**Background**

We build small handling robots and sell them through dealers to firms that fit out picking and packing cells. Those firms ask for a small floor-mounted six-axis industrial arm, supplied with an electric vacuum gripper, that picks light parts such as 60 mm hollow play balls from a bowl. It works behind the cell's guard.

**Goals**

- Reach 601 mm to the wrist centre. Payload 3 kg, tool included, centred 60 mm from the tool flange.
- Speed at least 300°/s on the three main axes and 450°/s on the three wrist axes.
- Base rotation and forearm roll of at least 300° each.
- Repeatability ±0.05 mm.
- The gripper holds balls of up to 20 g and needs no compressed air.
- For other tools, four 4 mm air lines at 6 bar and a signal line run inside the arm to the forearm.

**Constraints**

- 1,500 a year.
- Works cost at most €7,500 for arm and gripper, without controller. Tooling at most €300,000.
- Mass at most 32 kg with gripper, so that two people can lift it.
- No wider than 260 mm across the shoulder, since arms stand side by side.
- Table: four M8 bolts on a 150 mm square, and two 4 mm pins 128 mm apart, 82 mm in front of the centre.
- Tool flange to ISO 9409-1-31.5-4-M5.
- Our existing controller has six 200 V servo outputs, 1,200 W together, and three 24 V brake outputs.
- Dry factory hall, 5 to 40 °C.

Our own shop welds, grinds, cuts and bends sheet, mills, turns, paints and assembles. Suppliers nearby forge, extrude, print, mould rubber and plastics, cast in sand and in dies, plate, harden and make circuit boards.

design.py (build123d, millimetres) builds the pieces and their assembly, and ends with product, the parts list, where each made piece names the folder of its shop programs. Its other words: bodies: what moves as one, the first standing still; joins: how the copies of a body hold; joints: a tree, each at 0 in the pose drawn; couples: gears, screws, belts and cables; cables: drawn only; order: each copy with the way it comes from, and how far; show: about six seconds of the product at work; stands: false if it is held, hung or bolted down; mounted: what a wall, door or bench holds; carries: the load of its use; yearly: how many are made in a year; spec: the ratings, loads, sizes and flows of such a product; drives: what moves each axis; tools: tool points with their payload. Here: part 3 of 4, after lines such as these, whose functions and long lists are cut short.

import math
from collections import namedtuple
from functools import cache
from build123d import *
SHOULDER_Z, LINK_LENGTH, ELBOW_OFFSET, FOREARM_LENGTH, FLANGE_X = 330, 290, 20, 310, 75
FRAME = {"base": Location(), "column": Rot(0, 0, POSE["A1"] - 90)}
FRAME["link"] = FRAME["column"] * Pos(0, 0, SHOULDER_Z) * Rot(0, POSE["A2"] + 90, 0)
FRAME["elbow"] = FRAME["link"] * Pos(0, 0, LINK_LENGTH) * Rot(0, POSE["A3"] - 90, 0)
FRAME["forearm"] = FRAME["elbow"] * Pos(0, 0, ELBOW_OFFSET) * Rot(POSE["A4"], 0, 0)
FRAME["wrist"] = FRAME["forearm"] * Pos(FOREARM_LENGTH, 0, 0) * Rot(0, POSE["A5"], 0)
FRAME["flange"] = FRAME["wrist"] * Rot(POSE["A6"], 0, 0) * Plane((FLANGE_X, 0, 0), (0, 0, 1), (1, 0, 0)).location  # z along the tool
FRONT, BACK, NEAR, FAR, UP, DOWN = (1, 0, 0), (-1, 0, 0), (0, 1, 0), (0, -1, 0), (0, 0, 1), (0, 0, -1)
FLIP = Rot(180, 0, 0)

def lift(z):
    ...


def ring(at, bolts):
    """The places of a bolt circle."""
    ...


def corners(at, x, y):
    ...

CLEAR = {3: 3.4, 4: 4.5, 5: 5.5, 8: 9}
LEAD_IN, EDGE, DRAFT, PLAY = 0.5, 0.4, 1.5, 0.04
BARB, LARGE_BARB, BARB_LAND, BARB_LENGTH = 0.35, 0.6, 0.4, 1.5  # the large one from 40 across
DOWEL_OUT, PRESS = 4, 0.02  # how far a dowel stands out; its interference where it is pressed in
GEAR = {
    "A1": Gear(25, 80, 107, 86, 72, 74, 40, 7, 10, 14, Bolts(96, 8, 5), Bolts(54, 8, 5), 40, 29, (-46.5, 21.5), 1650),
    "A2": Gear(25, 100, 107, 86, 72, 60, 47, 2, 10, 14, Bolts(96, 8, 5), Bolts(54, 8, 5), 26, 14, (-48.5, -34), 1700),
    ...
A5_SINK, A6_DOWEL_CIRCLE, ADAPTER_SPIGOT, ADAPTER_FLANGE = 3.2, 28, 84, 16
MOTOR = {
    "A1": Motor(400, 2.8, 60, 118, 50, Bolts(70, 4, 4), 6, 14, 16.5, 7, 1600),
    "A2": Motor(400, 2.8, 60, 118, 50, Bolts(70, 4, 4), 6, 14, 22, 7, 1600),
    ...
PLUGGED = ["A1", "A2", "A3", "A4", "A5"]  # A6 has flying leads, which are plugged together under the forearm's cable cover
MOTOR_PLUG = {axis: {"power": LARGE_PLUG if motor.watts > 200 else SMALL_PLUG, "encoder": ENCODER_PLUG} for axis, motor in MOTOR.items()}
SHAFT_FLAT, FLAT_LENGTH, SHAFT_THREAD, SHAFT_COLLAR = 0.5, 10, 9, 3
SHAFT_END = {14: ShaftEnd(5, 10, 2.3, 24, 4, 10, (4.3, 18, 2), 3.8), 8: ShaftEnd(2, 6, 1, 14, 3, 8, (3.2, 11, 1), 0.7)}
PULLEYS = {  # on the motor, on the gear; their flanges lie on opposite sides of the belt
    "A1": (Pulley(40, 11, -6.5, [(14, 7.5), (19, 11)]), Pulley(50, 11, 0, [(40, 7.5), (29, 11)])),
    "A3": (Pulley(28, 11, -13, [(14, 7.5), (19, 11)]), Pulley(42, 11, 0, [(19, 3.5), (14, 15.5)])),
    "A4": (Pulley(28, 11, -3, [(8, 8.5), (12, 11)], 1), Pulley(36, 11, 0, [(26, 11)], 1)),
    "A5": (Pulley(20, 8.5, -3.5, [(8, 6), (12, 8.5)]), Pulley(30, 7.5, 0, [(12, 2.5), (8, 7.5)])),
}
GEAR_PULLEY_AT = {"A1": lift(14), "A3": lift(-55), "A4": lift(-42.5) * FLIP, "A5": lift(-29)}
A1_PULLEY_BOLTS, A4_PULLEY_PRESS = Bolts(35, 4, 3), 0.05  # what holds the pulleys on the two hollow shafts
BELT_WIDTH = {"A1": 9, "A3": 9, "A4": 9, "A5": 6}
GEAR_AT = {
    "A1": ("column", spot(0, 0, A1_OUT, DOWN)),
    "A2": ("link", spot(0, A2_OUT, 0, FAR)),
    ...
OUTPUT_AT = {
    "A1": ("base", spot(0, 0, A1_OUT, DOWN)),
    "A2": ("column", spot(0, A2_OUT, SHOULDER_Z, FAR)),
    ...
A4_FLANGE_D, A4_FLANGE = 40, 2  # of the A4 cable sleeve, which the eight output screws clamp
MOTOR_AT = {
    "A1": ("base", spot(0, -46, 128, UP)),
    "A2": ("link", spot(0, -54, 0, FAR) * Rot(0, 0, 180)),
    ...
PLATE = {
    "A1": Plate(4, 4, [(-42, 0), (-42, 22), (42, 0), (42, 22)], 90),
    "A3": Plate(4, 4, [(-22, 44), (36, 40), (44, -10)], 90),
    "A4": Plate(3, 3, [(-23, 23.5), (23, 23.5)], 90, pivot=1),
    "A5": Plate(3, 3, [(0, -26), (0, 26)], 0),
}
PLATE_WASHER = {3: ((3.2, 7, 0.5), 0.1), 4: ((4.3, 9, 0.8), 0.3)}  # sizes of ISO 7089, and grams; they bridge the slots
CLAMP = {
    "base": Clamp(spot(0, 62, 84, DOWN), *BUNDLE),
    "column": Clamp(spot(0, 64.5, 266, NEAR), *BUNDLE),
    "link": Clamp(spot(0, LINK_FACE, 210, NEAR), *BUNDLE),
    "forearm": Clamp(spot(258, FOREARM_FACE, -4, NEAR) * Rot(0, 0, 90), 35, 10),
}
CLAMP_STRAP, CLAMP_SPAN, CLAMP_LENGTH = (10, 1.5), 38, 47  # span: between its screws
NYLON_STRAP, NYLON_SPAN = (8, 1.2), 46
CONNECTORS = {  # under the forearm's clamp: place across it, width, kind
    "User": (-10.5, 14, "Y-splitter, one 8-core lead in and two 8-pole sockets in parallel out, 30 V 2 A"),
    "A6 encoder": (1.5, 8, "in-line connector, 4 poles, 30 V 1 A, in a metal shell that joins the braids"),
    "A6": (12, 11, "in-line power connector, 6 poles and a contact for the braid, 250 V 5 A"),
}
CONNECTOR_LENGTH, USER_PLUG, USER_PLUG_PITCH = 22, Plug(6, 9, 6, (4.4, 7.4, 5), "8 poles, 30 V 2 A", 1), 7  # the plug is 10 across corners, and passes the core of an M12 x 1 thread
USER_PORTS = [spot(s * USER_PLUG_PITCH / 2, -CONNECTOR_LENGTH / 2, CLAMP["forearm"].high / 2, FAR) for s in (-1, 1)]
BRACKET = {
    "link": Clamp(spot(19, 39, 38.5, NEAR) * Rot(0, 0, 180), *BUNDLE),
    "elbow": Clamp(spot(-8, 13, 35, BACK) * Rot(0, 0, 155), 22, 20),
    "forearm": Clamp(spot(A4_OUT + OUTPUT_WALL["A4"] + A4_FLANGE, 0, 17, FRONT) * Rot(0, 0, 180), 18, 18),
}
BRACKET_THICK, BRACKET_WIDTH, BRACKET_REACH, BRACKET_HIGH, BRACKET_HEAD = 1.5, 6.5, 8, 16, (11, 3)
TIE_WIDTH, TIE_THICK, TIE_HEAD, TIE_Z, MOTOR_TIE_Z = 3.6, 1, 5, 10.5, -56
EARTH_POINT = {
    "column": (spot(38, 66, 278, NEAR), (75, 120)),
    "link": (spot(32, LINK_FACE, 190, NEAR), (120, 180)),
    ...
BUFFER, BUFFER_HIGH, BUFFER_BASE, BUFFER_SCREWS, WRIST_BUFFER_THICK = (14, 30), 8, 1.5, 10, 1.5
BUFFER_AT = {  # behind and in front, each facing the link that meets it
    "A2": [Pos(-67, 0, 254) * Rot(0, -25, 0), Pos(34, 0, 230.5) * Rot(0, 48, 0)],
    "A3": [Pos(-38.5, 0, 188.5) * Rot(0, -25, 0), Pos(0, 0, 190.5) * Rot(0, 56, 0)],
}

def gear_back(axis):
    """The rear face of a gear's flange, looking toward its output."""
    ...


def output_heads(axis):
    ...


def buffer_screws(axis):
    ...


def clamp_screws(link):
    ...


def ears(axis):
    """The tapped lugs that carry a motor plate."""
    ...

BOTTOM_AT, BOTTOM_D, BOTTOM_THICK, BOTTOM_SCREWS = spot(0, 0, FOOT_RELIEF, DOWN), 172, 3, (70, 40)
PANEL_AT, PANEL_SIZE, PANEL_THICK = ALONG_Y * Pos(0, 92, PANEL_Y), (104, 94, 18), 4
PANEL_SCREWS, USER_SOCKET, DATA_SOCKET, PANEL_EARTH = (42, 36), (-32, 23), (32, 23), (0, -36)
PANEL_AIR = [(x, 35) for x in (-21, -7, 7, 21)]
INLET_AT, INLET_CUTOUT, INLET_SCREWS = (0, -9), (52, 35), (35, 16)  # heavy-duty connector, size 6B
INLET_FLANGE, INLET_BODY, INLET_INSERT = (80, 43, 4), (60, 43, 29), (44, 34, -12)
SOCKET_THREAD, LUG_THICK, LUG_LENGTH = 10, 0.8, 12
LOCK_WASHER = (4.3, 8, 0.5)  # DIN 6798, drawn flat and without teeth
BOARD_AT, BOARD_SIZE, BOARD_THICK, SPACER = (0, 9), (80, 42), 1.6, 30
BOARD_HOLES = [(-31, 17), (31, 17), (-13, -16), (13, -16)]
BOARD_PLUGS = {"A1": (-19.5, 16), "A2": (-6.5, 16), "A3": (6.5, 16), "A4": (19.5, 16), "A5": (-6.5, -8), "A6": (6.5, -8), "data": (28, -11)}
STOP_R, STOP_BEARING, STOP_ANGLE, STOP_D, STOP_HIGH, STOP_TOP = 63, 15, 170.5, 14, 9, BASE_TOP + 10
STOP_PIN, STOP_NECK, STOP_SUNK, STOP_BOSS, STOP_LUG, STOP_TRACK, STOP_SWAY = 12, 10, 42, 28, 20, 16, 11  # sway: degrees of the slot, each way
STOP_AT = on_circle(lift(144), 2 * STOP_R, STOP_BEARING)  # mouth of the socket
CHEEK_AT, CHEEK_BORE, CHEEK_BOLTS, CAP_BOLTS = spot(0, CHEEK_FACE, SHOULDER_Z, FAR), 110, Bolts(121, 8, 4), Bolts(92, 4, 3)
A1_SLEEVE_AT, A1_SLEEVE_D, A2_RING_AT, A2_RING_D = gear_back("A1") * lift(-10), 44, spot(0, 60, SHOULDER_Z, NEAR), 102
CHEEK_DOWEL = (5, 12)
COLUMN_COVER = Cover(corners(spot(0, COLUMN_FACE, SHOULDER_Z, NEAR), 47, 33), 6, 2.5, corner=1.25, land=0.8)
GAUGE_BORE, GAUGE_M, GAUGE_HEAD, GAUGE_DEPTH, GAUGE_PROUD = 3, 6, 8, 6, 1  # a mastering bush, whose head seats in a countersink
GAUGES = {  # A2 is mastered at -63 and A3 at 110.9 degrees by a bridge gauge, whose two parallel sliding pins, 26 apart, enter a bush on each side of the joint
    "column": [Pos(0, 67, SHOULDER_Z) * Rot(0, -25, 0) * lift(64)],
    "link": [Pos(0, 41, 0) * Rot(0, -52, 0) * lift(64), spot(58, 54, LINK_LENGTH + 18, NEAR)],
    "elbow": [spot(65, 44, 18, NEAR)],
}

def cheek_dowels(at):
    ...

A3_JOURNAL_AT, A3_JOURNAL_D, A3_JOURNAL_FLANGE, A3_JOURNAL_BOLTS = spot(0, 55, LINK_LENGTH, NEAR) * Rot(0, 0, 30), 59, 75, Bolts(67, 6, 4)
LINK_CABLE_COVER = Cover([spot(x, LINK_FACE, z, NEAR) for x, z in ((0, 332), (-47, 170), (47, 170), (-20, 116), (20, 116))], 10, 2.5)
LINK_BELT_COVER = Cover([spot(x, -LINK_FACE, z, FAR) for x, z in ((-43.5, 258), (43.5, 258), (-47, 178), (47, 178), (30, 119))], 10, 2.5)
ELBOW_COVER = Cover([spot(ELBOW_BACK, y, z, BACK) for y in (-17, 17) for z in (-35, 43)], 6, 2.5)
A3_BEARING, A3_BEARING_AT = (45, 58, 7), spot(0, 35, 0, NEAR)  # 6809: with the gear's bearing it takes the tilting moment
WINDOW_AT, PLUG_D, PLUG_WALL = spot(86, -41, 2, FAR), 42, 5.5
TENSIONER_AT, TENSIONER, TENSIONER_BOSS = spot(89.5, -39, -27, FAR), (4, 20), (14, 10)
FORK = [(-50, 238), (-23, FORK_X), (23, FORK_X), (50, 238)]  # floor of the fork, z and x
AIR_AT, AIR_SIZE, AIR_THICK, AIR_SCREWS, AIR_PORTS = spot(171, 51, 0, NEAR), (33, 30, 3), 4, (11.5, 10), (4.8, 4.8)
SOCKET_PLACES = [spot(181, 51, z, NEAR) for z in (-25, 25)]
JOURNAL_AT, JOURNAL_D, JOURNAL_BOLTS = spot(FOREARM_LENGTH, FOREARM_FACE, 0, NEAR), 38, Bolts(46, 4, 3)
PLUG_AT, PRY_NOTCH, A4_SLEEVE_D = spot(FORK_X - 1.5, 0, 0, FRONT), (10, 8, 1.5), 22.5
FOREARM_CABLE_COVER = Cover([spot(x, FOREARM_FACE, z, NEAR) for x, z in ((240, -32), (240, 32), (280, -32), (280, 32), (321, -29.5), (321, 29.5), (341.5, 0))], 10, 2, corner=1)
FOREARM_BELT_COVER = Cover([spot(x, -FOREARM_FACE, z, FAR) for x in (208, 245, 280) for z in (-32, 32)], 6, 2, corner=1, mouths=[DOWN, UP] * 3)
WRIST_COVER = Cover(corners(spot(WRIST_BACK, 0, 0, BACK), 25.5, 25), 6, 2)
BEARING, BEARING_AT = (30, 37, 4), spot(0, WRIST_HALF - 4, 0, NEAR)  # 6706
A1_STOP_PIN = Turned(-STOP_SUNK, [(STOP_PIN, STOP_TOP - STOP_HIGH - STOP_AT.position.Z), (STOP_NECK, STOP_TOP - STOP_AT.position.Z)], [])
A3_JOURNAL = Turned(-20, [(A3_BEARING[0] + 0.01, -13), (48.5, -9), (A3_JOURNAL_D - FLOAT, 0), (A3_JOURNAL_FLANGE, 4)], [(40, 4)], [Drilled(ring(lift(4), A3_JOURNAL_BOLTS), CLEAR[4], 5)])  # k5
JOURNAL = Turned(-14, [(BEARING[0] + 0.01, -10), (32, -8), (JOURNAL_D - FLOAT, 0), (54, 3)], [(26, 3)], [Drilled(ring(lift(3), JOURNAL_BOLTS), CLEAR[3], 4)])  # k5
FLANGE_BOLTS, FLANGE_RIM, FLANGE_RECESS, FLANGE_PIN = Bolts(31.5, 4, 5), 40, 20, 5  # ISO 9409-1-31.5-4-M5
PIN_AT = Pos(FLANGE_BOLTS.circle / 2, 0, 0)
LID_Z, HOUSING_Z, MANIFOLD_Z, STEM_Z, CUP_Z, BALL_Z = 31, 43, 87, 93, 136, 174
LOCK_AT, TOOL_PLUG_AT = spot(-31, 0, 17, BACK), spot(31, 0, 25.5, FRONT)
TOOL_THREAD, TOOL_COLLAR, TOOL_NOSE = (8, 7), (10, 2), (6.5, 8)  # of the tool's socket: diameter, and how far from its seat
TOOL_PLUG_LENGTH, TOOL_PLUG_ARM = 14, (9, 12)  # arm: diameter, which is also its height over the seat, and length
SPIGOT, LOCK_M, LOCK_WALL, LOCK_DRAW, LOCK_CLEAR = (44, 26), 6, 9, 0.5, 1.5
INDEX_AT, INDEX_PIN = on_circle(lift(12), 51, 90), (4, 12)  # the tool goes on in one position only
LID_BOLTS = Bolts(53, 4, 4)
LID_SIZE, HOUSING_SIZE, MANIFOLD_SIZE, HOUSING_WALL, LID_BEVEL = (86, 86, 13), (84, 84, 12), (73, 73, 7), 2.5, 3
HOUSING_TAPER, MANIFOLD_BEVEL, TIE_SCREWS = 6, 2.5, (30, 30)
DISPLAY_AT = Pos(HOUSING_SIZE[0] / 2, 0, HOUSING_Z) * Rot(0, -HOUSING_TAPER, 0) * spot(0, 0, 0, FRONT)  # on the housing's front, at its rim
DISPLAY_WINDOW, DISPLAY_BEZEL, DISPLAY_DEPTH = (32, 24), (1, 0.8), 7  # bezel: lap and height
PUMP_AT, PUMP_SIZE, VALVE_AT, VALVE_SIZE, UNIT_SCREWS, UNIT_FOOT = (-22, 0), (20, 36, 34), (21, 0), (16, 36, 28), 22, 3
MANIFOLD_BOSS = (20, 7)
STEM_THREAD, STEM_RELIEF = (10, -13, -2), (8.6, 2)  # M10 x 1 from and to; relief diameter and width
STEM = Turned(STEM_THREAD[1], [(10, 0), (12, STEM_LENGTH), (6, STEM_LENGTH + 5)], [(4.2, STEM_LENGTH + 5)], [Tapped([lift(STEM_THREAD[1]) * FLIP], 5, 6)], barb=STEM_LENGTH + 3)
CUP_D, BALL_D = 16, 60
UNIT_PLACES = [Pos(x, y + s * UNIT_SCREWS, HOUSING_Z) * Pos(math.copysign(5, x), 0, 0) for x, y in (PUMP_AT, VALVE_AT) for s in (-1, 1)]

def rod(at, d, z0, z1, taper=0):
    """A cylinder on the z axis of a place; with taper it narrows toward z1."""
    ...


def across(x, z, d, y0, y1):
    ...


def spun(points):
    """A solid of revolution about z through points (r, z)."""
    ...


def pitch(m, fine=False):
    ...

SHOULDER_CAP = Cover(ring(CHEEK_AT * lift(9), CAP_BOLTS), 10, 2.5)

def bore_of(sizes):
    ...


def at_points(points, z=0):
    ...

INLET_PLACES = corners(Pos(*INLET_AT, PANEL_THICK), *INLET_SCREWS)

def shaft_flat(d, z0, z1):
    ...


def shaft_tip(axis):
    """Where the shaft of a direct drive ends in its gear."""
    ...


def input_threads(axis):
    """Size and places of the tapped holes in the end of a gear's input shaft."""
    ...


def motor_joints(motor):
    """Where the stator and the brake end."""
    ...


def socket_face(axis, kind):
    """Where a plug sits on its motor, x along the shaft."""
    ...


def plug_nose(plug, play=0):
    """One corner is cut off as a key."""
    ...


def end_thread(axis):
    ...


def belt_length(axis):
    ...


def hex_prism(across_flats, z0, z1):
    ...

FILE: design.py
def make_cable_tie(x0, x1, width, near_corner, far_corner):
    """A tie drawn tight from x0 to x1; its head lies at x0."""
    with BuildPart() as tie:
        with BuildSketch() as band:
            with Locations(((x0 + x1) / 2, 0)):
                Rectangle(x1 - x0, width)
            fillet(band.vertices().group_by(Axis.X)[0], near_corner)
            inside = fillet(band.vertices().group_by(Axis.X)[-1], far_corner)
            offset(amount=TIE_THICK)
            with Locations((x0, 0)):
                Rectangle(2 * TIE_THICK, TIE_HEAD, align=(Align.MAX, Align.CENTER))
            add(inside, mode=Mode.SUBTRACT)
        extrude(amount=TIE_WIDTH / 2, both=True)
    return tie.part


def make_harness_tie(link):
    _, thick, width = BRACKET[link]
    return make_cable_tie(BRACKET_REACH - BRACKET_THICK, BRACKET_REACH + thick, width, 4, width / 3)


def make_motor_tie():
    motor = MOTOR["A6"]
    return make_cable_tie(-motor.square / 2, motor.square / 2 + motor.plug, motor.square, 6, 11)


def make_connector(name):  # those of A6 are both halves, mated and latched
    with BuildPart() as part:
        with BuildSketch(Plane.XZ):
            RectangleRounded(CONNECTORS[name][1], CLAMP["forearm"].high, 3, align=(Align.CENTER, Align.MIN))
        extrude(amount=CONNECTOR_LENGTH / 2, both=True)
        if name == "User":
            add([plug_nose(USER_PLUG).moved(at) for at in USER_PORTS], mode=Mode.SUBTRACT)
    return part.part


def bearing_ring(sizes, outer):  # the row of balls is a ridge on the inner ring
    bore, d, width = sizes
    wall = (d - bore) / 2
    r, back = bore / 2 + wall / 3 + 0.03 * outer, (d if outer else bore) / 2
    return spun([(back, 0), (r, 0), (r, width / 4), (r + wall / 3, width / 2), (r, 3 * width / 4), (r, width), (back, width)])


def make_forearm_harness_clamp():
    (_, width, high), (strap, thick) = CLAMP["forearm"], NYLON_STRAP
    with BuildPart() as part:
        with BuildSketch(Plane.XZ):
            RectangleRounded(width + 2 * thick, 2 * (high + thick), 3 + thick)
            Rectangle(NYLON_SPAN + strap, 2 * thick)
            for x, bay, _ in CONNECTORS.values():
                with Locations((x, 0)):
                    RectangleRounded(bay, 2 * high, 3, mode=Mode.SUBTRACT)
        extrude(amount=strap / 2, both=True)
        split(bisect_by=Plane.XY)
        with GridLocations(NYLON_SPAN, 0, 2, 1):
            Hole(CLEAR[3] / 2)
    return part.part


def make_grommet(journal):
    r, length = journal.inside[0][0] / 2, journal.outside[-1][1] - journal.start
    return spun([(r - 0.8, -length - BARB_LENGTH), (r - 0.1, -length - BARB_LENGTH), (r + BARB, -length - 0.1), (r, -length - 0.1), (r, 0), (r + 2, 0), (r + 2, 1), (r, 1), (r - 0.8, 0.2)])


def make_lock_screw():  # drawn tight: its collar stays clear of the body
    r, cone = LOCK_M / 2, LOCK_DRAW - LOCK_WALL
    return spun([(0, cone - r + 1), (1, cone - r + 1), (r, cone), (r, LOCK_CLEAR), (3.5, LOCK_CLEAR), (3.5, 8), (5, 9), (5, 21), (4, 22), (0, 22)])


def tool_nose(play=0):
    """Its flat is the key."""
    d, end = TOOL_NOSE
    return rod(Location(), d - play, TOOL_COLLAR[1], end).cut(shaft_flat(d - play, 0, end))


def make_tool_socket():  # IEC 61076-2-104, M8
    with BuildPart() as part:
        add([rod(Location(), TOOL_THREAD[0], -TOOL_THREAD[1], 0), hex_prism(TOOL_COLLAR[0] - 1, 0, TOOL_COLLAR[1]), tool_nose()])
    return part.part


def make_tool_plug():  # M8 elbow, pulled straight off its socket
    d, length = TOOL_PLUG_ARM
    with BuildPart() as part:
        add([rod(Location(), *TOOL_COLLAR, TOOL_PLUG_LENGTH), across(0, d, d, 0, length)])
        add(tool_nose(PRESS), mode=Mode.SUBTRACT)
    return part.part


def make_vacuum_display():  # its groove takes the edges of the housing's window, and the lid shuts it in
    (width, high), play = DISPLAY_WINDOW, 0.1
    with BuildPart() as part:
        with BuildSketch(Plane(DISPLAY_AT * lift(DISPLAY_BEZEL[1]))):
            RectangleRounded(2 * (high + DISPLAY_BEZEL[0]), width + 2 * DISPLAY_BEZEL[0], 2)
        extrude(amount=-DISPLAY_DEPTH)
        with BuildSketch(Plane(DISPLAY_AT * lift(play))):
            Rectangle(3 * high, 2 * width)
            Rectangle(2 * (high - 3 * play), width - 2 * high * math.tan(math.radians(DRAFT)) - play, mode=Mode.SUBTRACT)
        extrude(amount=-HOUSING_WALL - 2 * play, mode=Mode.SUBTRACT)
        split(bisect_by=Plane.XY.offset(HOUSING_Z))
    return part.part


def make_cable_tag():
    with BuildPart() as tag:
        with BuildSketch(Plane.YZ):
            with Locations((0, -7)):
                SlotOverall(24, 10, rotation=90)
            Circle(3.2, mode=Mode.SUBTRACT)
        extrude(amount=19, both=True)
    return tag.part


LINE_PLUG_ARM = (9, 18, 13.5)  # diameter, length, height over the socket's seat


def make_line_plug():  # M12 elbow, pushed into its socket
    (d, length, high), r = LINE_PLUG_ARM, 5.5 + PRESS / 2
    with BuildPart() as part:
        add(spun([(4.1, 3), (r, 3), (r, 8), (7, 8), (7, 19), (0, 19), (0, 7.5), (4.1, 7.5)]))
        add(across(0, high, d, 0, length))
    return part.part


def footed_unit(size, side):
    with BuildPart() as part:
        with BuildSketch():
            RectangleRounded(*size[:2], 3)
        extrude(amount=size[2])
        with BuildSketch():
            with Locations((5 * side, 0)):
                SlotCenterToCenter(2 * UNIT_SCREWS, 7, rotation=90)
            with Locations((5 * side, -UNIT_SCREWS), (5 * side, UNIT_SCREWS)):
                Circle(CLEAR[3] / 2, mode=Mode.SUBTRACT)
        extrude(amount=UNIT_FOOT)
    return part.part


def make_vacuum_pump():
    return footed_unit(PUMP_SIZE, -1)


def make_vacuum_valve():
    return footed_unit(VALVE_SIZE, 1)


def make_suction_cup():  # its neck is stretched over the stem's barb
    lip = CUP_D / 2 - 0.6
    high = BALL_Z - CUP_Z - math.sqrt(BALL_D**2 / 4 - lip**2)
    return spun([(2.75, 0), (5.5, 0), (5.5, 5), (CUP_D / 2, high), (lip, high), (2.75, 5)])


def make_ball():
    with BuildPart() as ball:
        Sphere(BALL_D / 2)
    return ball.part


# ================================================================ parts list: what each piece is, and where its copies go
PIECES, PLACES, BODIES = {}, {}, {name: [] for name in FRAME}
WHITE, WHITE_PLASTIC, GREY = "#efede8 paint", "#efede8 plastic", "#7b7b79 paint"
CAST, BAR, SHEET, PLASTIC, ACETAL = "aluminium A356", "aluminium 6061-T6", "mild steel S235", "PC-ABS", "acetal (POM)"


def copies(*names):
    return [f"{name}-{i + 1}" for name in names for i in range(len(PLACES[name]))]


def listed(name, link, places, entry, turns_with=None):
    PIECES[name] = entry
    PLACES[name] = [FRAME[link] * at for at in (places if isinstance(places, list) else [places])]
    BODIES.setdefault(turns_with or link, []).extend(copies(name))


def made(name, link, places, material, finish, turns_with=None, **more):
    listed(name, link, places, {"folder": name.lower().replace(" ", "_"), "material": material, "finish": finish, **more}, turns_with)


def bought(name, link, places, what, material, finish, grams, turns_with=None, **more):
    listed(name, link, places, {"bought": what, "material": material, "finish": finish, "grams": grams, **more}, turns_with)


SCREWS = {}  # class 12.9, button heads 10.9; all but those of covers, board and earth go in with thread locker


def screws(name, link, places, m, length, above=0, standard="ISO4762", turns_with=None, **more):
    SCREWS[name] = (standard, m, length)
    listed(name, link, [at * lift(above) for at in places], {"bought": f"{standard} M{m}x{length}", **more}, turns_with)


def thread(m, start, end, male=True, at=Location(), fine=False):
    return {"male": male, "d": m, "pitch": pitch(m, fine), "from": (at * lift(start)).position, "to": (at * lift(end)).position}


def end_screw(name, link, at, end, turns_with):
    bought(f"{name} end washer", link, at, "{} end washer {} x {} x {}, captive on its screw".format(name, *end.washer), "steel C45", "zinc steel", end.washer_grams, turns_with)
    screws(f"{name} end screw", link, [at], end.m, end.screw, end.washer[2], "ISO7380", turns_with)


def plate_screws(axis, link):
    plate = PLATE[axis]
    (washer, grams), seats = PLATE_WASHER[plate.m], [at * lift(plate.thick) for at in ears(axis)]
    bought(f"{axis} plate washer", link, seats, "{} plate washer {} x {} x {}, 300 HV, captive on its screw".format(axis, *washer), "steel C45", "zinc steel", grams)
    screws(f"{axis} plate screw", link, seats, plate.m, 2 * plate.m + 4, washer[2])


HERE = Location()
made("Base", "base", HERE, CAST, GREY)
for name, link in (("Column", "column"), ("Link arm", "link"), ("Elbow housing", "elbow"), ("Forearm", "forearm"), ("Wrist body", "wrist")):
    made(name, link, HERE, CAST, WHITE)

COVERS = {
    "Shoulder cap": ("column", SHOULDER_CAP), "Column cover": ("column", COLUMN_COVER),
    "Link belt cover": ("link", LINK_BELT_COVER), "Link cable cover": ("link", LINK_CABLE_COVER), "Elbow cover": ("elbow", ELBOW_COVER),
    "Forearm belt cover": ("forearm", FOREARM_BELT_COVER), "Forearm cable cover": ("forearm", FOREARM_CABLE_COVER), "Wrist cover": ("wrist", WRIST_COVER),
}
for name, (link, cover) in COVERS.items():
    made(name, link, HERE, PLASTIC, WHITE_PLASTIC)
    screws(f"{name} screw", link, cover.screws, 3, cover.ledge + 6, cover.ledge)

# Gears: seat and length of the screws in the flange, length of those in the output
GEAR_SCREWS = {"A1": (lift(10), 18, 16), "A2": (lift(10), 35, 16), "A3": (FLIP, 16, 12), "A4": (lift(8), 16, 18), "A5": (lift(A5_SINK) * FLIP, 10, 12), "A6": (lift(14), 20, 8)}
MOTOR_SCREWS = {"A1": 10, "A2": 16, "A3": 10, "A4": 8, "A5": 8, "A6": 10}
for axis, gear in GEAR.items():
    (link, at), (driven, out), (carrier, seat), motor = GEAR_AT[axis], OUTPUT_AT[axis], MOTOR_AT[axis], MOTOR[axis]
    unit = f"{axis} strain wave reducer, size {gear.size}, ratio {gear.ratio}, greased, with crossed roller output bearing"
    rotor = f"{axis} rotor"
    bought(f"{axis} circular spline", link, at, unit, "steel C45", "steel", round(0.6 * gear.grams))
    bought(f"{axis} output bearing", link, at, unit, "bearing steel 100Cr6", "chrome", round(0.015 * gear.grams))
    bought(f"{axis} output seal", link, at, unit, "rubber NBR", "black rubber", 2)
    bought(f"{axis} flexspline", driven, out, unit, "alloy steel 42CrMo4", "blackened steel", round(0.235 * gear.grams),
           threads=[thread(gear.output.m, 0, 1 - gear.hub, False, hole) for hole in ring(HERE, gear.output)])
    bought(f"{axis} wave generator", link, at if axis in PULLEYS else seat * lift(motor.reach - shaft_tip(axis)), unit, "steel C45", "steel", round(0.15 * gear.grams), f"{axis} input" if axis in PULLEYS else rotor,
           threads=[thread(m, 0, -SHAFT_THREAD, False, hole) for m, hole in input_threads(axis)])
    heads, fixing_length, output_length = GEAR_SCREWS[axis]
    screws(f"{axis} gear screw", link, ring(gear_back(axis) * heads, gear.fixing), gear.fixing.m, fixing_length)
    screws(f"{axis} output screw", driven, ring(output_heads(axis), gear.output), gear.output.m, output_length, A4_FLANGE * (axis == "A4"))

    unit = f"{axis} AC servo motor {motor.watts} W {motor.amps} A, {motor.square} mm flange, with 24 V holding brake and batteryless multi-turn absolute encoder"
    bought(f"{axis} motor stator", carrier, seat, unit, "steel C45", "black paint", round(0.52 * motor.grams))
    bought(f"{axis} motor brake", carrier, seat, unit, "steel C45", "dark grey paint", round(0.24 * motor.grams))
    bought(f"{axis} motor encoder", carrier, seat, unit, "PBT-GF30", "#a8281e plastic", round(0.05 * motor.grams))
    bought(f"{axis} motor rotor", carrier, seat, unit, "steel C45", "steel", round(0.19 * motor.grams), rotor, threads=[thread(end_thread(axis), motor.reach, motor.reach - SHAFT_THREAD, False)])
    screws(f"{axis} motor screw", carrier, ring(seat * FLIP, motor.fixing), motor.fixing.m, MOTOR_SCREWS[axis], motor.flange)
    if axis in PLUGGED:
        for kind, plug in MOTOR_PLUG[axis].items():
            bought(f"{axis} {kind} plug", carrier, seat * socket_face(axis, kind), f"{axis} elbow plug, {plug.poles}, keyed and latched", "PA6", "black plastic", plug.grams)
    if axis in PULLEYS:
        small, large = PULLEYS[axis]
        on_motor, on_gear = seat * lift(SHAFT_COLLAR - small.start), at * GEAR_PULLEY_AT[axis]
        made(f"{axis} motor plate", carrier, seat, SHEET, "zinc steel")
        plate_screws(axis, carrier)
        made(f"{axis} motor pulley", carrier, on_motor, BAR, "aluminium", rotor)
        made(f"{axis} gear pulley", link, on_gear, BAR, "aluminium", f"{axis} input")
        end_screw(f"{axis} motor", carrier, on_motor * lift(small.inside[0][1]), SHAFT_END[motor.shaft], rotor)
        if not gear.bore:
            end_screw(f"{axis} gear", link, on_gear * lift(large.inside[0][1]) * FLIP, SHAFT_END[bore_of(large)], f"{axis} input")
        other_flange = ((FRAME[carrier] * on_motor).inverse() * FRAME[link] * on_gear).position.Z
        bought(f"{axis} belt", carrier, on_motor * lift(other_flange / 2), f"timing belt {belt_length(axis)}-3M-{BELT_WIDTH[axis]}, glass cord", "rubber CR", "black rubber", belt_length(axis) // 45)
    else:
        screws(f"{axis} shaft screw", link, [at], 3, 8, gear.reach[1], turns_with=rotor)
        bought(f"{axis} grease plug", driven, out, "ribbed sealing plug for a 6 mm hole, NBR", "rubber NBR", "black rubber", 1)
screws("A1 pulley screw", "column", ring(GEAR_AT["A1"][1] * GEAR_PULLEY_AT["A1"], A1_PULLEY_BOLTS), 3, 10, PULLEYS["A1"][1].width, turns_with="A1 input")

for link, saddle in CLAMP.items():
    if link == "forearm":
        bought("Forearm harness clamp", link, saddle.at, f"nylon saddle clamp {saddle.width} x {saddle.high}, three bays", "PA6", "black plastic", 1)
    else:
        made(f"{link.title()} harness clamp", link, saddle.at, "steel DC01", "zinc steel", folder="harness_clamp")
    screws(f"{link.title()} clamp screw", link, clamp_screws(link), 3, 8 if link in ("base", "link") else 6, (NYLON_STRAP if link == "forearm" else CLAMP_STRAP)[1], "ISO7380")
for link, (at, _, _) in BRACKET.items():
    made(f"{link.title()} harness bracket", link, at, "steel DC01", "zinc steel", folder="harness_bracket")
    screws(f"{link.title()} bracket screw", link, [at], 3, 8 + A4_FLANGE * (link == "forearm"), BRACKET_THICK)
    bought(f"{link.title()} cable tie", link, at * lift(TIE_Z), f"cable tie 3.6 wide, in the {link}", "PA6", "black plastic", 0.5, flexible=True)
bought("Wrist cable tie", "wrist", MOTOR_AT["A6"][1] * lift(MOTOR_TIE_Z), "cable tie 3.6 wide, round the A6 motor and its leads", "PA6", "black plastic", 1, flexible=True)
for name, (x, _, kind) in CONNECTORS.items():
    bought(f"{name} connector", "forearm", CLAMP["forearm"].at * Pos(x, 0, 0), f"{name} {kind}, keyed and latched", "PA6", "white plastic", 3)
USER_PLUG_PLACES = [CLAMP["forearm"].at * Pos(CONNECTORS["User"][0], 0, 0) * at for at in USER_PORTS]
bought("User plug", "forearm", USER_PLUG_PLACES, f"cable plug, {USER_PLUG.poles}, keyed and latched", "PA6", "black plastic", USER_PLUG.grams)
PANEL_LUG = PANEL_AT * Pos(*PANEL_EARTH, 0) * FLIP
LUGS = {link: [at * lift(k * LUG_THICK) * Rot(0, 0, angle) for k, angle in enumerate(angles)] for link, (at, angles) in {"base": (PANEL_LUG, (0, 180)), **EARTH_POINT}.items()}
for link, places in LUGS.items():
    name, top = "Panel" if link == "base" else link.title(), places[-1] * lift(LUG_THICK)
    bought(f"{name} earth lug", link, places, "crimp ring terminal M4", "copper", "tin", 1)
    bought(f"{name} lock washer", link, top, "toothed lock washer DIN 6798 M4", "spring steel", "zinc steel", 0.2)
    if link in EARTH_POINT:
        screws(f"{name} earth screw", link, [top], 4, 8, LOCK_WASHER[2], "ISO7380")

bought("A1 buffer", "base", STOP_AT * lift(A1_STOP_PIN.outside[0][1]), f"polyurethane stop bush {STOP_NECK} x {STOP_D} x {STOP_HIGH}, 60 Shore D", "TPU", "#d8b24a plastic", 1)
made("A1 stop pin", "base", STOP_AT, "alloy steel 42CrMo4", "blackened steel")
made("Bottom plate", "base", BOTTOM_AT, SHEET, "zinc steel")
screws("Bottom plate screw", "base", corners(BOTTOM_AT, *BOTTOM_SCREWS), 3, 8, BOTTOM_THICK, "ISO7380")
PANEL_FRONT, BOARD_SEAT = PANEL_AT * lift(PANEL_THICK), PANEL_AT * Pos(*BOARD_AT, 0) * FLIP
BOARD_PLACES = [BOARD_SEAT * at for at in at_points(BOARD_HOLES)]
AIR_FITTING = ("push-in bulkhead fitting M5 for 4 mm hose", "brass C360", "nickel", 3)
ROUND_SOCKET = ("panel socket M12, 8 poles, 30 V 2 A, keyed", "brass C360", "dark grey metal", 14)
made("Connector panel", "base", PANEL_AT, SHEET, "zinc steel")
screws("Panel screw", "base", corners(PANEL_FRONT, *PANEL_SCREWS), 4, 10)
screws("Earth screw", "base", [PANEL_FRONT * Pos(*PANEL_EARTH, 0)], 4, 12)
listed("Earth nut", "base", LUGS["base"][-1] * lift(LUG_THICK + LOCK_WASHER[2]), {"bought": "ISO4032 M4"})
bought("Motor connector", "base", PANEL_FRONT * Pos(*INLET_AT, 0), "heavy-duty connector size 6B in a bulkhead housing, 24 poles and earth, 250 V 10 A, keyed", "aluminium A380", "grey paint", 140)
screws("Motor connector screw", "base", [PANEL_AT * at for at in INLET_PLACES], 4, 8, INLET_FLANGE[2])
bought("Panel socket", "base", PANEL_FRONT * Pos(*USER_SOCKET, 0), *ROUND_SOCKET, threads=[thread(12, 0, -SOCKET_THREAD, fine=True)])
bought("Data socket", "base", PANEL_FRONT * Pos(*DATA_SOCKET, 0), "panel socket M12, 17 poles, screened, 30 V 1.5 A, keyed", *ROUND_SOCKET[1:], threads=[thread(12, 0, -SOCKET_THREAD, fine=True)])
listed("Socket nut", "base", [PANEL_AT * at * FLIP for at in at_points([USER_SOCKET, DATA_SOCKET])], {"bought": "ISO4035 M12x1"})
bought("Panel air fitting", "base", [PANEL_FRONT * at for at in at_points(PANEL_AIR)], *AIR_FITTING, threads=[thread(5, 0, -4)])
bought("Board spacer", "base", BOARD_PLACES, "hexagon spacer M3 x 30, male and female", "brass C360", "brass", 6, threads=[thread(3, 0, -PANEL_THICK), thread(3, SPACER, SPACER - 6, False)])
made("Position board", "base", BOARD_SEAT * lift(SPACER), "FR4", "green plastic")
screws("Board screw", "base", BOARD_PLACES, 3, 6, SPACER + BOARD_THICK)

made("A1 cable sleeve", "column", A1_SLEEVE_AT, ACETAL, "white plastic")
made("A2 cable ring", "column", A2_RING_AT * FLIP, ACETAL, "white plastic")
made("A2 torque plate", "column", CHEEK_AT, "steel C45", "blackened steel")
screws("Torque plate screw", "column", ring(CHEEK_AT, CHEEK_BOLTS), 4, 16, 9)
listed("Torque plate dowel", "column", cheek_dowels(CHEEK_AT * lift(DOWEL_OUT - CHEEK_DOWEL[1])), {"bought": "ISO2338 {}x{}".format(*CHEEK_DOWEL)})
for link, places in GAUGES.items():
    bought(f"{link.title()} gauge", link, places, "hardened mastering bush M6 x 7, countersunk, bore 3 H7", "bearing steel 100Cr6", "blackened steel", 1, threads=[thread(GAUGE_M, (GAUGE_M - GAUGE_HEAD) / 2, -GAUGE_DEPTH)])
made("A2 motor adapter", "link", MOTOR_AT["A2"][1], BAR, "aluminium")
bought("A2 shaft seal", "link", MOTOR_AT["A2"][1] * lift(3), "radial shaft seal 14 x 24 x 5 NBR", "rubber NBR", "black rubber", 3)
made("A3 journal", "link", A3_JOURNAL_AT, "steel C45", "blackened steel")
screws("A3 journal screw", "link", ring(A3_JOURNAL_AT, A3_JOURNAL_BOLTS), 4, 12, 4)
bought("A3 journal grommet", "link", A3_JOURNAL_AT * lift(A3_JOURNAL.outside[-1][1]), "slit snap-in cable bush for a 40 mm hole", "PA6", "black plastic", 3)
A3_BEARING_UNIT = ("sealed ball bearing 6809, 45 x 58 x 7", "bearing steel 100Cr6", "chrome")
bought("A3 bearing inner ring", "elbow", A3_BEARING_AT, *A3_BEARING_UNIT, 14, "link")
bought("A3 bearing outer ring", "elbow", A3_BEARING_AT, *A3_BEARING_UNIT, 26)


def on_floor(floor, k, share=0.5):
    """A place on the k-th stretch of a fork's floor."""
    (x0, z0), (x1, z1) = floor[k : k + 2]
    return Pos(x0 + (x1 - x0) * share, 0, z0 + (z1 - z0) * share) * Rot(0, -math.degrees(math.atan2(z1 - z0, x1 - x0)), 0)


for axis, link in (("A2", "column"), ("A3", "link")):
    unit = f"{axis} buffer 30 x 14 x 8, polyurethane bonded to a steel base"
    bought(f"{axis} buffer", link, BUFFER_AT[axis], unit, "TPU", "white plastic", 3)
    bought(f"{axis} buffer base", link, BUFFER_AT[axis], unit, SHEET, "zinc steel", 5)
    screws(f"{axis} buffer screw", link, buffer_screws(axis), 3, 6, BUFFER_BASE, "ISO7380")
bought("A5 buffer", "forearm", [Rot(0, 90, 0) * on_floor(FORK, k, share) for k, share in ((0, 0.71), (2, 0.29))], f"self-adhesive polyurethane buffer 30 x 14 x {WRIST_BUFFER_THICK}", "TPU", "white plastic", 1)
made("A4 window plug", "elbow", WINDOW_AT * FLIP, ACETAL, WHITE_PLASTIC, folder="fork_plug")
screws("A4 tension screw", "elbow", [TENSIONER_AT], *TENSIONER, TENSIONER[1] + TENSIONER_AT.position.Y + MOTOR["A4"].square / 2, "ISO4026")
made("A4 cable sleeve", "forearm", output_heads("A4") * FLIP, BAR, "dark grey metal")
made("Fork plug", "forearm", PLUG_AT * FLIP, ACETAL, WHITE_PLASTIC)
made("Air plate", "forearm", AIR_AT, "stainless steel 304", "steel")
screws("Air plate screw", "forearm", corners(AIR_AT, *AIR_SCREWS), 3, 8, AIR_THICK, "ISO7380")
bought("Forearm air fitting", "forearm", corners(AIR_AT * lift(AIR_THICK), *AIR_PORTS), *AIR_FITTING, threads=[thread(5, 0, -4)])
bought("Forearm socket", "forearm", SOCKET_PLACES, f"{ROUND_SOCKET[0]}, with a potted lead", *ROUND_SOCKET[1:], threads=[thread(12, 0, -SOCKET_THREAD, fine=True)])
made("A5 journal", "forearm", JOURNAL_AT, "steel C45", "blackened steel")
screws("Journal screw", "forearm", ring(JOURNAL_AT, JOURNAL_BOLTS), 3, 10, 3)
bought("Journal grommet", "forearm", JOURNAL_AT * lift(JOURNAL.outside[-1][1]), "slit snap-in cable bush for a 26 mm hole", "PA6", "black plastic", 2)
A5_BEARING_UNIT = ("sealed ball bearing 6706, 30 x 37 x 4", "bearing steel 100Cr6", "chrome")
bought("A5 bearing inner ring", "wrist", BEARING_AT, *A5_BEARING_UNIT, 3, "forearm")
bought("A5 bearing outer ring", "wrist", BEARING_AT, *A5_BEARING_UNIT, 5)
made("Nose ring", "wrist", gear_back("A6"), BAR, WHITE)

made("Tool flange", "flange", HERE, "alloy steel 42CrMo4", "blackened steel")
listed("Flange pin", "flange", PIN_AT * lift(-5), {"bought": "ISO2338 5x10"})
made("Changer plate", "flange", HERE, BAR, "#1b1b1d anodised aluminium")
screws("Changer screw", "flange", ring(lift(8), FLANGE_BOLTS), 5, 16)
listed("Index pin", "flange", INDEX_AT * lift(DOWEL_OUT - INDEX_PIN[1]), {"bought": "ISO2338 {}x{}".format(*INDEX_PIN)})
made("Changer body", "flange", HERE, BAR, "#1f3f7f anodised aluminium")
bought("Lock screw", "flange", LOCK_AT, "knurled thumb screw M6 with a 90 degree cone point and a locking patch", "stainless steel 303", "#8494b4 plastic", 12, threads=[thread(LOCK_M, LOCK_CLEAR, LOCK_DRAW - LOCK_WALL)])
bought("Tool socket", "flange", TOOL_PLUG_AT, "panel socket M8, push-pull, 8 poles, 30 V 1.5 A, keyed, with potted leads", "brass C360", "nickel", 4, threads=[thread(TOOL_THREAD[0], 0, -TOOL_THREAD[1], fine=True)])
bought("Tool plug", "flange", TOOL_PLUG_AT, "elbow plug M8, push-pull, 8 poles, 30 V 1.5 A, keyed", "PA6", "black plastic", 3)
made("Gripper lid", "flange", HERE, BAR, "#1b1b1d anodised aluminium")
screws("Lid screw", "flange", ring(lift(HOUSING_Z - 4.5), LID_BOLTS), 4, 16)
bought("Vacuum pump", "flange", Pos(*PUMP_AT, HOUSING_Z), "diaphragm vacuum pump 24 V 5 W, 60 kPa", "PA6-GF30", "black plastic", 70)
bought("Vacuum valve", "flange", Pos(*VALVE_AT, HOUSING_Z), "vent valve 24 V 1 W with filter and vacuum switch", "PA6-GF30", "grey plastic", 35)
screws("Unit screw", "flange", UNIT_PLACES, 3, 8, UNIT_FOOT)
made("Gripper housing", "flange", HERE, PLASTIC, "#b9b5b1 plastic")
bought("Vacuum display", "flange", HERE, "slide-in two-wire LED readout of the vacuum switch, 24 V 0.3 W", "PC", "#2a1c1c plastic", 6)
made("Gripper manifold", "flange", HERE, BAR, "aluminium", threads=[thread(10, STEM_Z, MANIFOLD_Z - MANIFOLD_BOSS[1], False, fine=True)])
screws("Tie screw", "flange", corners(lift(STEM_Z - 1), *TIE_SCREWS), 3, 55)
made("Suction stem", "flange", lift(STEM_Z), BAR, "aluminium", threads=[thread(*STEM_THREAD, fine=True)])
NIPPLE_AT = lift(STEM_Z + STEM.start) * FLIP
bought("Hose nipple", "flange", NIPPLE_AT, "barbed fitting M5 with sealing ring, for 4 mm hose", "brass C360", "nickel", 2, threads=[thread(5, 0, -4)])
bought("Suction cup", "flange", lift(CUP_Z), "suction cup 16 mm, silicone, for a 6 mm nipple", "silicone", "#d9ddd6 plastic", 1)
bought("Ball", "flange", lift(BALL_Z), "hollow play ball 60 mm", "LDPE", "#25c460 plastic", 6, prop=True)
TAG_AT, LINE_PLUG_AT = Pos(-262, -94, 431), SOCKET_PLACES[0]
bought("Cable tag", "base", TAG_AT, "clip-on cable tag", "PA6", "white plastic", 4, "forearm")  # it hangs on the outside cable, and goes along with the forearm
bought("Line plug", "forearm", LINE_PLUG_AT, "elbow plug M12, 8 poles, 30 V 2 A, keyed and latched, for supply and signals of the gripper", "PA6", "black plastic", 10)


# ================================================================ harness
# Each line is a set of loose, fine-stranded ETFE cores in a braid, which is its screen; the six cores of a motor line are
# 0.75 mm2 in 6 mm, 0.5 in 5 mm and 0.34 in 4.5 mm. Between clamps the lines twist and bow where the points here stand still
def via(link, point, way, at=HERE):
    """A point of a cable and its direction there, given in a link's frame or at a place on it."""
    frame = FRAME[link] * at
    return [link, (frame * Pos(*point)).position, ((frame * Pos(*way)).position - frame.position).normalized()]


def at_tie(link, way):
    return via(link, (BRACKET_REACH + BRACKET[link].width / 2, 0, TIE_Z), way, BRACKET[link].at)


LANES = {  # diameter, and place across the bundle
    "A2 power": (6, 6.1, -5), "A3 power": (5, -8.5, -2.1), "A4 power": (4.5, -8.4, 4), "A5 power": (4.5, 0.3, -5.4), "A6 power": (4.5, -3.6, -2.9),
    "A2 encoder": (3, 9, 3), "A3 encoder": (3, -7, -6), "A4 encoder": (3, -5.4, 6.5), "A5 encoder": (3, -2.7, 1), "A6 encoder": (3, -5.9, 1.1),
    "air 1": (4, 2.3, -1.5), "air 2": (4, 6.2, 0.2), "air 3": (4, 1.6, 2.6), "air 4": (4, 5.4, 4.3), "user": (4.5, -1.6, 5.7), "earth": (2.5, -3.1, -6.7), "A3 earth": (2.5, -8, -2),
}
TRUNK = {  # the bundle's way, stretch by stretch
    "base": [via("base", (0, 84, 76), FAR), via("base", (0, 40, 76), FAR), via("base", (0, 0, 116), UP), via("column", (0, 0, 208), UP), via("column", (0, 27, 235), NEAR)],
    "saddle": [via("column", (0, 44, 235), NEAR)],
    # From the column's clamp it crosses the A2 axis to the link's tie. They are furthest apart in mid range, so it is never pulled.
    "shoulder": [via("column", (0, 72.5, 263), UP), via("link", (0, 77, 13), UP), at_tie("link", DOWN)],
    "hub": [via("link", (0, 14, 66), UP)],
    "neck": [via("link", (2, 54, 135), (0, 0.5, 1))],
    "link": [via("link", (0, 72, 206), UP), via("link", (-1, 72, 265), (0.1, -0.1, 1)), via("link", (6, 44, 293), (0, -1, 0.5))],
    "elbow": [at_tie("elbow", UP)],
    # Between the two ties 265 mm lie free for A4 to twist. The bight in the elbow's back gives the length that twisting takes up.
    "forearm": [via("elbow", (-44, 2, 22), (-0.1, -1, 0.1)), via("elbow", (-22, -19, 25), (0.9, 0.1, 0.2)), via("elbow", (80, 0, ELBOW_OFFSET), FRONT), at_tie("forearm", UP)],
}


def in_trunk(line, last, first="base"):
    """The points of one line of the bundle, from one stretch to another."""
    (_, u, v), names, points, side, before = LANES[line], list(TRUNK), [], Vector(FRONT), TRUNK["base"][0][2]
    for k, name in enumerate(names[: names.index(last) + 1]):
        for link, point, way in TRUNK[name]:
            side, before = (side - (before + way) * (side.dot(way) / (1 + before.dot(way)))).normalized(), way
            if k >= names.index(first):
                points.append([link, point + side * u + way.cross(side) * v, way])
    return points


def at_plug(axis, kind, way):
    """A line's end in the side of a motor's plug."""
    (link, at), plug = MOTOR_AT[axis], MOTOR_PLUG[axis][kind]
    return via(link, (-way[0] * plug.length / 2, -way[1] * plug.width / 2, plug.high / 2), way, at * socket_face(axis, kind))


def at_connector(name, end):
    """A line's end at the rear (-1) or front (1) of an in-line connector."""
    return via("forearm", (CONNECTORS[name][0], -end * CONNECTOR_LENGTH / 2, CLAMP["forearm"].high / 2), FAR, CLAMP["forearm"].at)


def at_user_plug(k):
    return via("forearm", (0, 0, USER_PLUG.high), DOWN, USER_PLUG_PLACES[k])


def on_a6_motor(z, aside):
    """A lead that runs back along the A6 motor."""
    return via("wrist", ((MOTOR["A6"].square + MOTOR["A6"].plug) / 2, aside, z), DOWN, MOTOR_AT["A6"][1])


def behind_panel(point, way):
    return via("base", point, way, PANEL_FRONT)


def to_lug(link):
    return via(link, (LUG_LENGTH, 0, 2), BACK, LUGS[link][0])


def from_lug(link):
    return via(link, (LUG_LENGTH, 0, 2), FRONT, LUGS[link][1])


def from_inlet(x, y):
    return behind_panel((INLET_AT[0] + x, INLET_AT[1] + y, INLET_INSERT[2]), DOWN)


def from_board(plug, way=UP):
    return via("base", (*BOARD_PLUGS[plug], SPACER + BOARD_THICK), way, BOARD_SEAT)


def cable(d, finish, *points):
    return {"d": d, "finish": finish, "through": list(points)}


def line(name, finish, start, last, *end, first="base"):
    return cable(LANES[name][0], finish, *start, *in_trunk(name, last, first), *end)


POWER, DATA, USER, EARTH, HOSE = "#e07020 plastic", "#2f8f4f plastic", "grey plastic", "#9acd32 plastic", "#3c78d8 plastic"
A6_OUTLET = motor_joints(MOTOR["A6"])[1] - 1
AIR_BARBS = [via("forearm", (0, 0, -9), UP, port) for port in corners(AIR_AT * lift(AIR_THICK), *AIR_PORTS)]
CABLES = [
    cable(6, POWER, from_inlet(-18, -10), via("base", (32, 46, 70), (0.1, -1, 0)), at_plug("A1", "power", NEAR)),
    line("A2 power", POWER, [from_inlet(-10, -13)], "shoulder", via("link", (-16, 28, 46), (-0.9, -1, 0.1)), at_plug("A2", "power", FAR)),
    line("A3 power", POWER, [from_inlet(14, -13)], "hub", via("link", (16, 12, 89), (0.2, -0.4, 1)), at_plug("A3", "power", FAR)),
    line("A4 power", POWER, [from_inlet(14, -7)], "elbow", via("elbow", (-35, 7, 0), (0.1, 0.2, -1)), via("elbow", (1, 26, -25), FRONT), at_plug("A4", "power", FRONT)),
    line("A5 power", POWER, [from_inlet(-1, -13)], "forearm", via("forearm", (202, -15, 32), (0.3, -1, 0.1)), via("forearm", (200, -33, 17), (-0.3, -0.1, -1)), at_plug("A5", "power", BACK)),
    line("A6 power", POWER, [from_inlet(6, -10)], "forearm", via("forearm", (194, 16, -9), (1, 0.9, -0.6)), at_connector("A6", -1)),
    cable(3, DATA, from_board("A1"), via("base", (31, 102, 62), (0.1, -1, -0.4)), via("base", (41, 0, 26), FAR), at_plug("A1", "encoder", NEAR)),
    line("A2 encoder", DATA, [from_board("A2")], "shoulder", via("link", (-17, 32, 36), (-1, -0.3, 0)), at_plug("A2", "encoder", BACK)),
    line("A3 encoder", DATA, [from_board("A3"), via("base", (-15, 126, 76), (0, -1, -0.6))], "hub", via("link", (14, 21, 91), (0.4, 0.1, 1)), at_plug("A3", "encoder", FAR)),
    line("A4 encoder", DATA, [from_board("A4")], "elbow", via("elbow", (-30, 12, 3), (0, 0.4, -1)), at_plug("A4", "encoder", FRONT)),
    line("A5 encoder", DATA, [from_board("A5"), via("base", (1, 127, 91), (-0.2, -1, -0.5))], "forearm", via("forearm", (192, 11, -18), (0.3, 1, -0.1)), at_plug("A5", "encoder", NEAR)),
    line("A6 encoder", DATA, [from_board("A6"), via("base", (-5, 147, 102), (0.1, -1, -0.5))], "forearm", via("forearm", (184, 14, 6), (1, 0.8, 0.6)), at_connector("A6 encoder", -1)),
    cable(5, DATA, behind_panel((*DATA_SOCKET, -SOCKET_THREAD), DOWN), via("base", (-45, 161, 108), (0.1, -1, -0.3)), via("base", (-38, 122, 90), (1, -1, -0.7)), via("base", (5, 97, 120), (-0.2, 0.5, 1)), from_board("data", DOWN)),
    line("user", USER, [behind_panel((*USER_SOCKET, -SOCKET_THREAD), DOWN), via("base", (19, 158, 133), (-0.4, -1, 0.4))], "forearm", via("forearm", (193, 30, -8), (0.6, 1, 0.6)), at_connector("User", -1)),
    # Each socket's lead is led in through its thread, plug first, passes over the clamp, and is plugged into the splitter's front.
    cable(3, USER, via("forearm", (0, 0, -SOCKET_THREAD), DOWN, SOCKET_PLACES[0]), via("forearm", (197, 29, -15), (1, 0.1, 0.7)), via("forearm", (247, 58, -16), FRONT),
          via("forearm", (276, 56, -17), FRONT), via("forearm", (289, 53, -2), (-0.1, -0.2, 1)), at_user_plug(0)),
    cable(3, USER, via("forearm", (0, 0, -SOCKET_THREAD), DOWN, SOCKET_PLACES[1]), via("forearm", (192, 29, 22), (1, -0.1, -0.3)), via("forearm", (252, 58, -8), (1, 0, -0.1)),
          via("forearm", (275, 58, -15), FRONT), via("forearm", (285, 55, -4), (-0.1, -0.6, 1)), at_user_plug(1)),
    # Across A5 the leads lie in a loose turn round the journal, which winds up and opens, and are tied to the motor.
    cable(4.5, POWER, at_connector("A6", 1), via("forearm", (312, 57, -18), (1, 0, 0)), via("forearm", (333, 57, 1), (-0.1, 0, 1)), via("forearm", (313, 57, 14), (-0.9, 0, -0.3)),
          via("wrist", (-2, 40, -9), (0.2, -1, 0.1)), on_a6_motor(MOTOR_TIE_Z + TIE_WIDTH, -3), on_a6_motor(A6_OUTLET, -3)),
    cable(3, DATA, at_connector("A6 encoder", 1), via("forearm", (310, 53, -16), FRONT), via("forearm", (326, 54, 0), UP), via("forearm", (317, 52, 10), (-1, -0.4, 0.1)),
          via("wrist", (-7, 31, 0), (-0.2, -1, 0)), on_a6_motor(MOTOR_TIE_Z + TIE_WIDTH, 3), on_a6_motor(A6_OUTLET, 3)),
    cable(2.5, EARTH, from_lug("forearm"), via("forearm", (308, 53, -12), FRONT), via("forearm", (317, 47, -6), (0.3, -1, 0.9)),
          via("wrist", (0, 35, 7), (-0.7, -1, 0.1)), on_a6_motor(MOTOR_TIE_Z, 9), via("wrist", (-31, 22, 18), (-0.3, -0.3, 1)), to_lug("wrist")),
    # The earth wire, 1.5 mm2, goes from casting to casting.
    cable(2.5, EARTH, from_inlet(20, -10), via("base", (-34, 177, 58), (-0.3, 0.7, -1)), to_lug("base")),
    line("earth", EARTH, [from_lug("base"), via("base", (18, 162, 57), (-0.4, -1, -0.1))], "base", via("column", (11, 47, 227), (0.6, 1, 0.4)), to_lug("column")),
    line("earth", EARTH, [from_lug("column"), via("column", (9, 74, 241), (-1, 0, 0.4))], "neck", via("link", (9, 69, 148), (0.3, 0.4, 1)), to_lug("link"), first="shoulder"),
    line("A3 earth", EARTH, [from_lug("link")], "elbow", via("elbow", (-28, 7, 30), (0.1, -0.8, 1)), via("elbow", (-16, 0, 36), (1, -0.1, 0)), via("elbow", (37, 5, 22), (1, 0.3, -0.4)), to_lug("elbow"), first="link"),
    line("earth", EARTH, [from_lug("elbow"), via("elbow", (36, 2, 35), BACK)], "forearm", via("forearm", (218, 31, 17), (1, 0.6, 0.2)), to_lug("forearm"), first="elbow"),
    # Each hose has a loop in the forearm, so that it is pushed on with the air plate lifted off.
    line("air 1", HOSE, [behind_panel((*PANEL_AIR[0], -9), DOWN), via("base", (10, 150, 115), (-0.3, -1, -0.8))], "forearm", via("forearm", (188, -9, 17), (0.1, -0.1, 1)), via("forearm", (176, 1, 35), (-0.9, 1, 0)), AIR_BARBS[0]),
    line("air 2", HOSE, [behind_panel((*PANEL_AIR[1], -9), DOWN), via("base", (2, 155, 123), (-0.3, -1, -0.1))], "forearm", via("forearm", (187, -19, -16), (0, -0.3, -1)), via("forearm", (180, -13, -33), (-0.7, 1, -0.5)), AIR_BARBS[1]),
    line("air 3", HOSE, [behind_panel((*PANEL_AIR[2], -9), DOWN), via("base", (-8, 157, 121), (0, -1, -0.4))], "forearm", via("forearm", (192, -14, 12), (0.4, -0.1, 1)), via("forearm", (189, -1, 31), (-0.5, 1, 0.3)), AIR_BARBS[2]),
    line("air 4", HOSE, [behind_panel((*PANEL_AIR[3], -9), DOWN), via("base", (-1, 117, 109), (0.3, -1, -0.7))], "forearm", via("forearm", (200, -8, -24), (0.5, 0.9, -1)), via("forearm", (198, 13, -30), (-0.7, 1, 0.3)), AIR_BARBS[3]),
]
PUMP_SIDE, VALVE_SIDE = PUMP_AT[0] + PUMP_SIZE[0] / 2, VALVE_AT[0] - VALVE_SIZE[0] / 2

CABLES += [
    cable(2, "black plastic", via("flange", (1.8, 1.2, -TOOL_THREAD[1]), DOWN, TOOL_PLUG_AT), via("flange", (8, -1.2, 27.5), BACK), via("flange", (-2, -2, 38), UP), via("flange", (PUMP_SIDE, -3, HOUSING_Z + 5), BACK)),
    cable(2, "black plastic", via("flange", (1.8, -1.2, -TOOL_THREAD[1]), DOWN, TOOL_PLUG_AT), via("flange", (11, 1.2, 27.5), BACK), via("flange", (2, 2, 38), UP), via("flange", (VALVE_SIDE, 3, HOUSING_Z + 5), FRONT)),
    *[cable(1.5, finish, via("flange", (z, DISPLAY_WINDOW[0] / 2 + DISPLAY_BEZEL[0], -4.5), NEAR, DISPLAY_AT), via("flange", (28, -25.5, HOUSING_Z + z), BACK),
            via("flange", (VALVE_AT[0] - 1, -VALVE_SIZE[1] / 2, HOUSING_Z + z), NEAR)) for finish, z in (("red plastic", 9), ("black plastic", 13))],
    cable(4, HOSE, via("flange", (PUMP_SIDE, 10, HOUSING_Z + 6), FRONT), via("flange", (VALVE_SIDE, 10, HOUSING_Z + 6), FRONT)),
    # This hose goes once round the valve, and reaches the nipple with the manifold held 80 mm off.
    cable(4, HOSE, via("flange", (VALVE_SIDE, -6, HOUSING_Z + 12), BACK), via("flange", (-6, -21, 61), (-0.1, -1, 0.6)), via("flange", (4, -31, 72), (1, 0, 0.5)), via("flange", (23, 0, 78), NEAR),
          via("flange", (7, 31, 61), (-1, -0.3, -0.8)), via("flange", (-2, 19, 54), (-0.3, -1, 0)), via("flange", (0, 0, 8), DOWN, NIPPLE_AT)),
]


# The outside cable hangs free between the tool plug and a forearm socket, and so crosses only A5 and A6.
# Each of its points goes along with a link
def hanging(link, point, way):
    return [link, Vector(point), Vector(way).normalized()]


CABLES.append(cable(
    6, "black rubber", via("flange", (0, *TOOL_PLUG_ARM[::-1]), NEAR, TOOL_PLUG_AT), hanging("forearm", (-355, -62, 422), (1, -0.7, 0.3)),
    hanging("forearm", TAG_AT.position - Vector(20, 0, 0), FRONT), hanging("forearm", TAG_AT.position + Vector(20, 0, 0), FRONT),
    hanging("forearm", (-202, -79, 458), (0.4, 0.4, 0.85)), via("forearm", (0, *LINE_PLUG_ARM[1:]), FAR, LINE_PLUG_AT),
))


# ================================================================ order of assembly
def toward(link, way):
    return via(link, (0, 0, 0), way)[2]


def put(names, link=None, way=None, travel=60):
    """One step: the copies of these pieces, or a group, come from that way of a link, or else along their own axis."""
    names = [names] if isinstance(names, str) else names
    what = names if names[0].startswith("@") else copies(*names)
    return {"put": what, "from": toward(link, way) if link else PLACES[names[0]][0].z_axis.direction, "travel": travel}


def drive_in(*names):
    return [put(name, travel=SCREWS[name][2] + 3) for name in names]


def one_by_one(name, travel):
    return [{"put": [copy], "from": at.z_axis.direction, "travel": travel} for copy, at in zip(copies(name), PLACES[name])]


def gear_parts(axis):
    return [f"{axis} {part}" for part in ("circular spline", "output bearing", "output seal", "flexspline", "wave generator")]


def motor_parts(axis):
    return [f"{axis} motor {part}" for part in ("stator", "brake", "encoder", "rotor")]


def shaft_end(name):
    return [put(f"{name} end washer", travel=20), *drive_in(f"{name} end screw")]


def fix_plate(axis):
    return [put(f"{axis} plate washer", travel=15), *drive_in(f"{axis} plate screw")]


def belt_drive(axis, *more):
    """Motor, plate and pulley are joined on the bench. The belt is tensioned by sliding the plate before its screws are tightened."""
    return {"group": f"{axis} drive", "steps": [put(motor_parts(axis)), put(f"{axis} motor plate"), *drive_in(f"{axis} motor screw"), put(f"{axis} motor pulley"), *shaft_end(f"{axis} motor"), *more]}


def side_drive(axis, link, travel):
    """The drive, then the belt, then the gear's pulley, whose flange shuts the belt in."""
    return [belt_drive(axis), put(f"@{axis} drive", link, FAR, travel), put(f"{axis} belt", link, FAR), put(f"{axis} gear pulley", link, FAR), *shaft_end(f"{axis} gear"), *fix_plate(axis)]


def by_path(name, link, *moves):
    """One step along several moves, given from the place outward in a link's frame."""
    return {"put": [name] if name.startswith("@") else copies(name), "path": [toward(link, move) * Vector(move).length for move in moves]}


def buffers(axis):
    pads = [{**step, "put": [*step["put"], base]} for step, base in zip(one_by_one(f"{axis} buffer", 30), copies(f"{axis} buffer base"))]
    return pads + one_by_one(f"{axis} buffer screw", 16)


def bracket(link, travel):
    return [put(f"{link.title()} harness bracket", travel=travel), *drive_in(f"{link.title()} bracket screw")]


def tie(link):
    return {"put": copies(f"{link.title()} cable tie"), "in_place": "tied"}


def clamp(link):
    return [put(f"{link.title()} harness clamp", travel=90), *drive_in(f"{link.title()} clamp screw")]


def earth(link, travel=30, *moves):
    name = f"{link.title()} earth lug"
    rings = [{**by_path(name, link, *moves), "put": [copy]} for copy in copies(name)] if moves else one_by_one(name, travel)
    return [*rings, put(f"{link.title()} lock washer", travel=travel), *drive_in(f"{link.title()} earth screw")]


def plugs(axis, *moves):
    return [by_path(f"{axis} {kind} plug", MOTOR_AT[axis][0], *moves) for kind in MOTOR_PLUG[axis]]


# Each link lies in a fixture, on its milled faces, until its gear's pilot and dowel have entered.
ORDER = [
    put("Base"), put("A1 stop pin", travel=90), put("A1 buffer"),
    {"group": "column", "steps": [put("Column"), put("Torque plate dowel"), put("A1 cable sleeve", travel=120), put(gear_parts("A1"), travel=110), *drive_in("A1 gear screw"), *buffers("A2")]},
    put("@column", "base", UP, 90), *drive_in("A1 output screw"), put("A1 gear pulley", travel=160), *drive_in("A1 pulley screw"),
    belt_drive("A1", put("A1 belt")), put("@A1 drive", "base", DOWN, 170), *fix_plate("A1"),  # the belt goes up with it, onto the open side of the gear's pulley
    put("Link arm", travel=160), *buffers("A3"),
    {"group": "A2 drive", "steps": [put("A2 motor adapter"), put("A2 shaft seal", "link", NEAR), put(motor_parts("A2"), "link", NEAR), *drive_in("A2 motor screw")]},
    put("@A2 drive", "link", FAR, 190), put(gear_parts("A2"), travel=80), *drive_in("A2 gear screw", "A2 shaft screw"), put("A2 grease plug"),
    put("A2 torque plate"), *drive_in("A2 output screw", "Torque plate screw"), put("A2 cable ring", "column", NEAR), *bracket("link", 50),
    put("Elbow housing", "elbow", UP, 140), put(gear_parts("A3"), "link", FAR), *drive_in("A3 gear screw", "A3 output screw"),
    {"group": "A3 journal", "steps": [put("A3 journal"), put(["A3 bearing inner ring", "A3 bearing outer ring"], "link", FAR)]},
    put("@A3 journal", "link", NEAR), *drive_in("A3 journal screw"), *side_drive("A3", "link", 120),
    {"group": "A4 gear", "steps": [put(gear_parts("A4")), put("A4 gear pulley")]},
    put("@A4 gear", "elbow", FRONT), *drive_in("A4 gear screw"), by_path("A4 belt", "elbow", (-30, 0, 0), (0, 0, -6), (-130, 0, 0)),
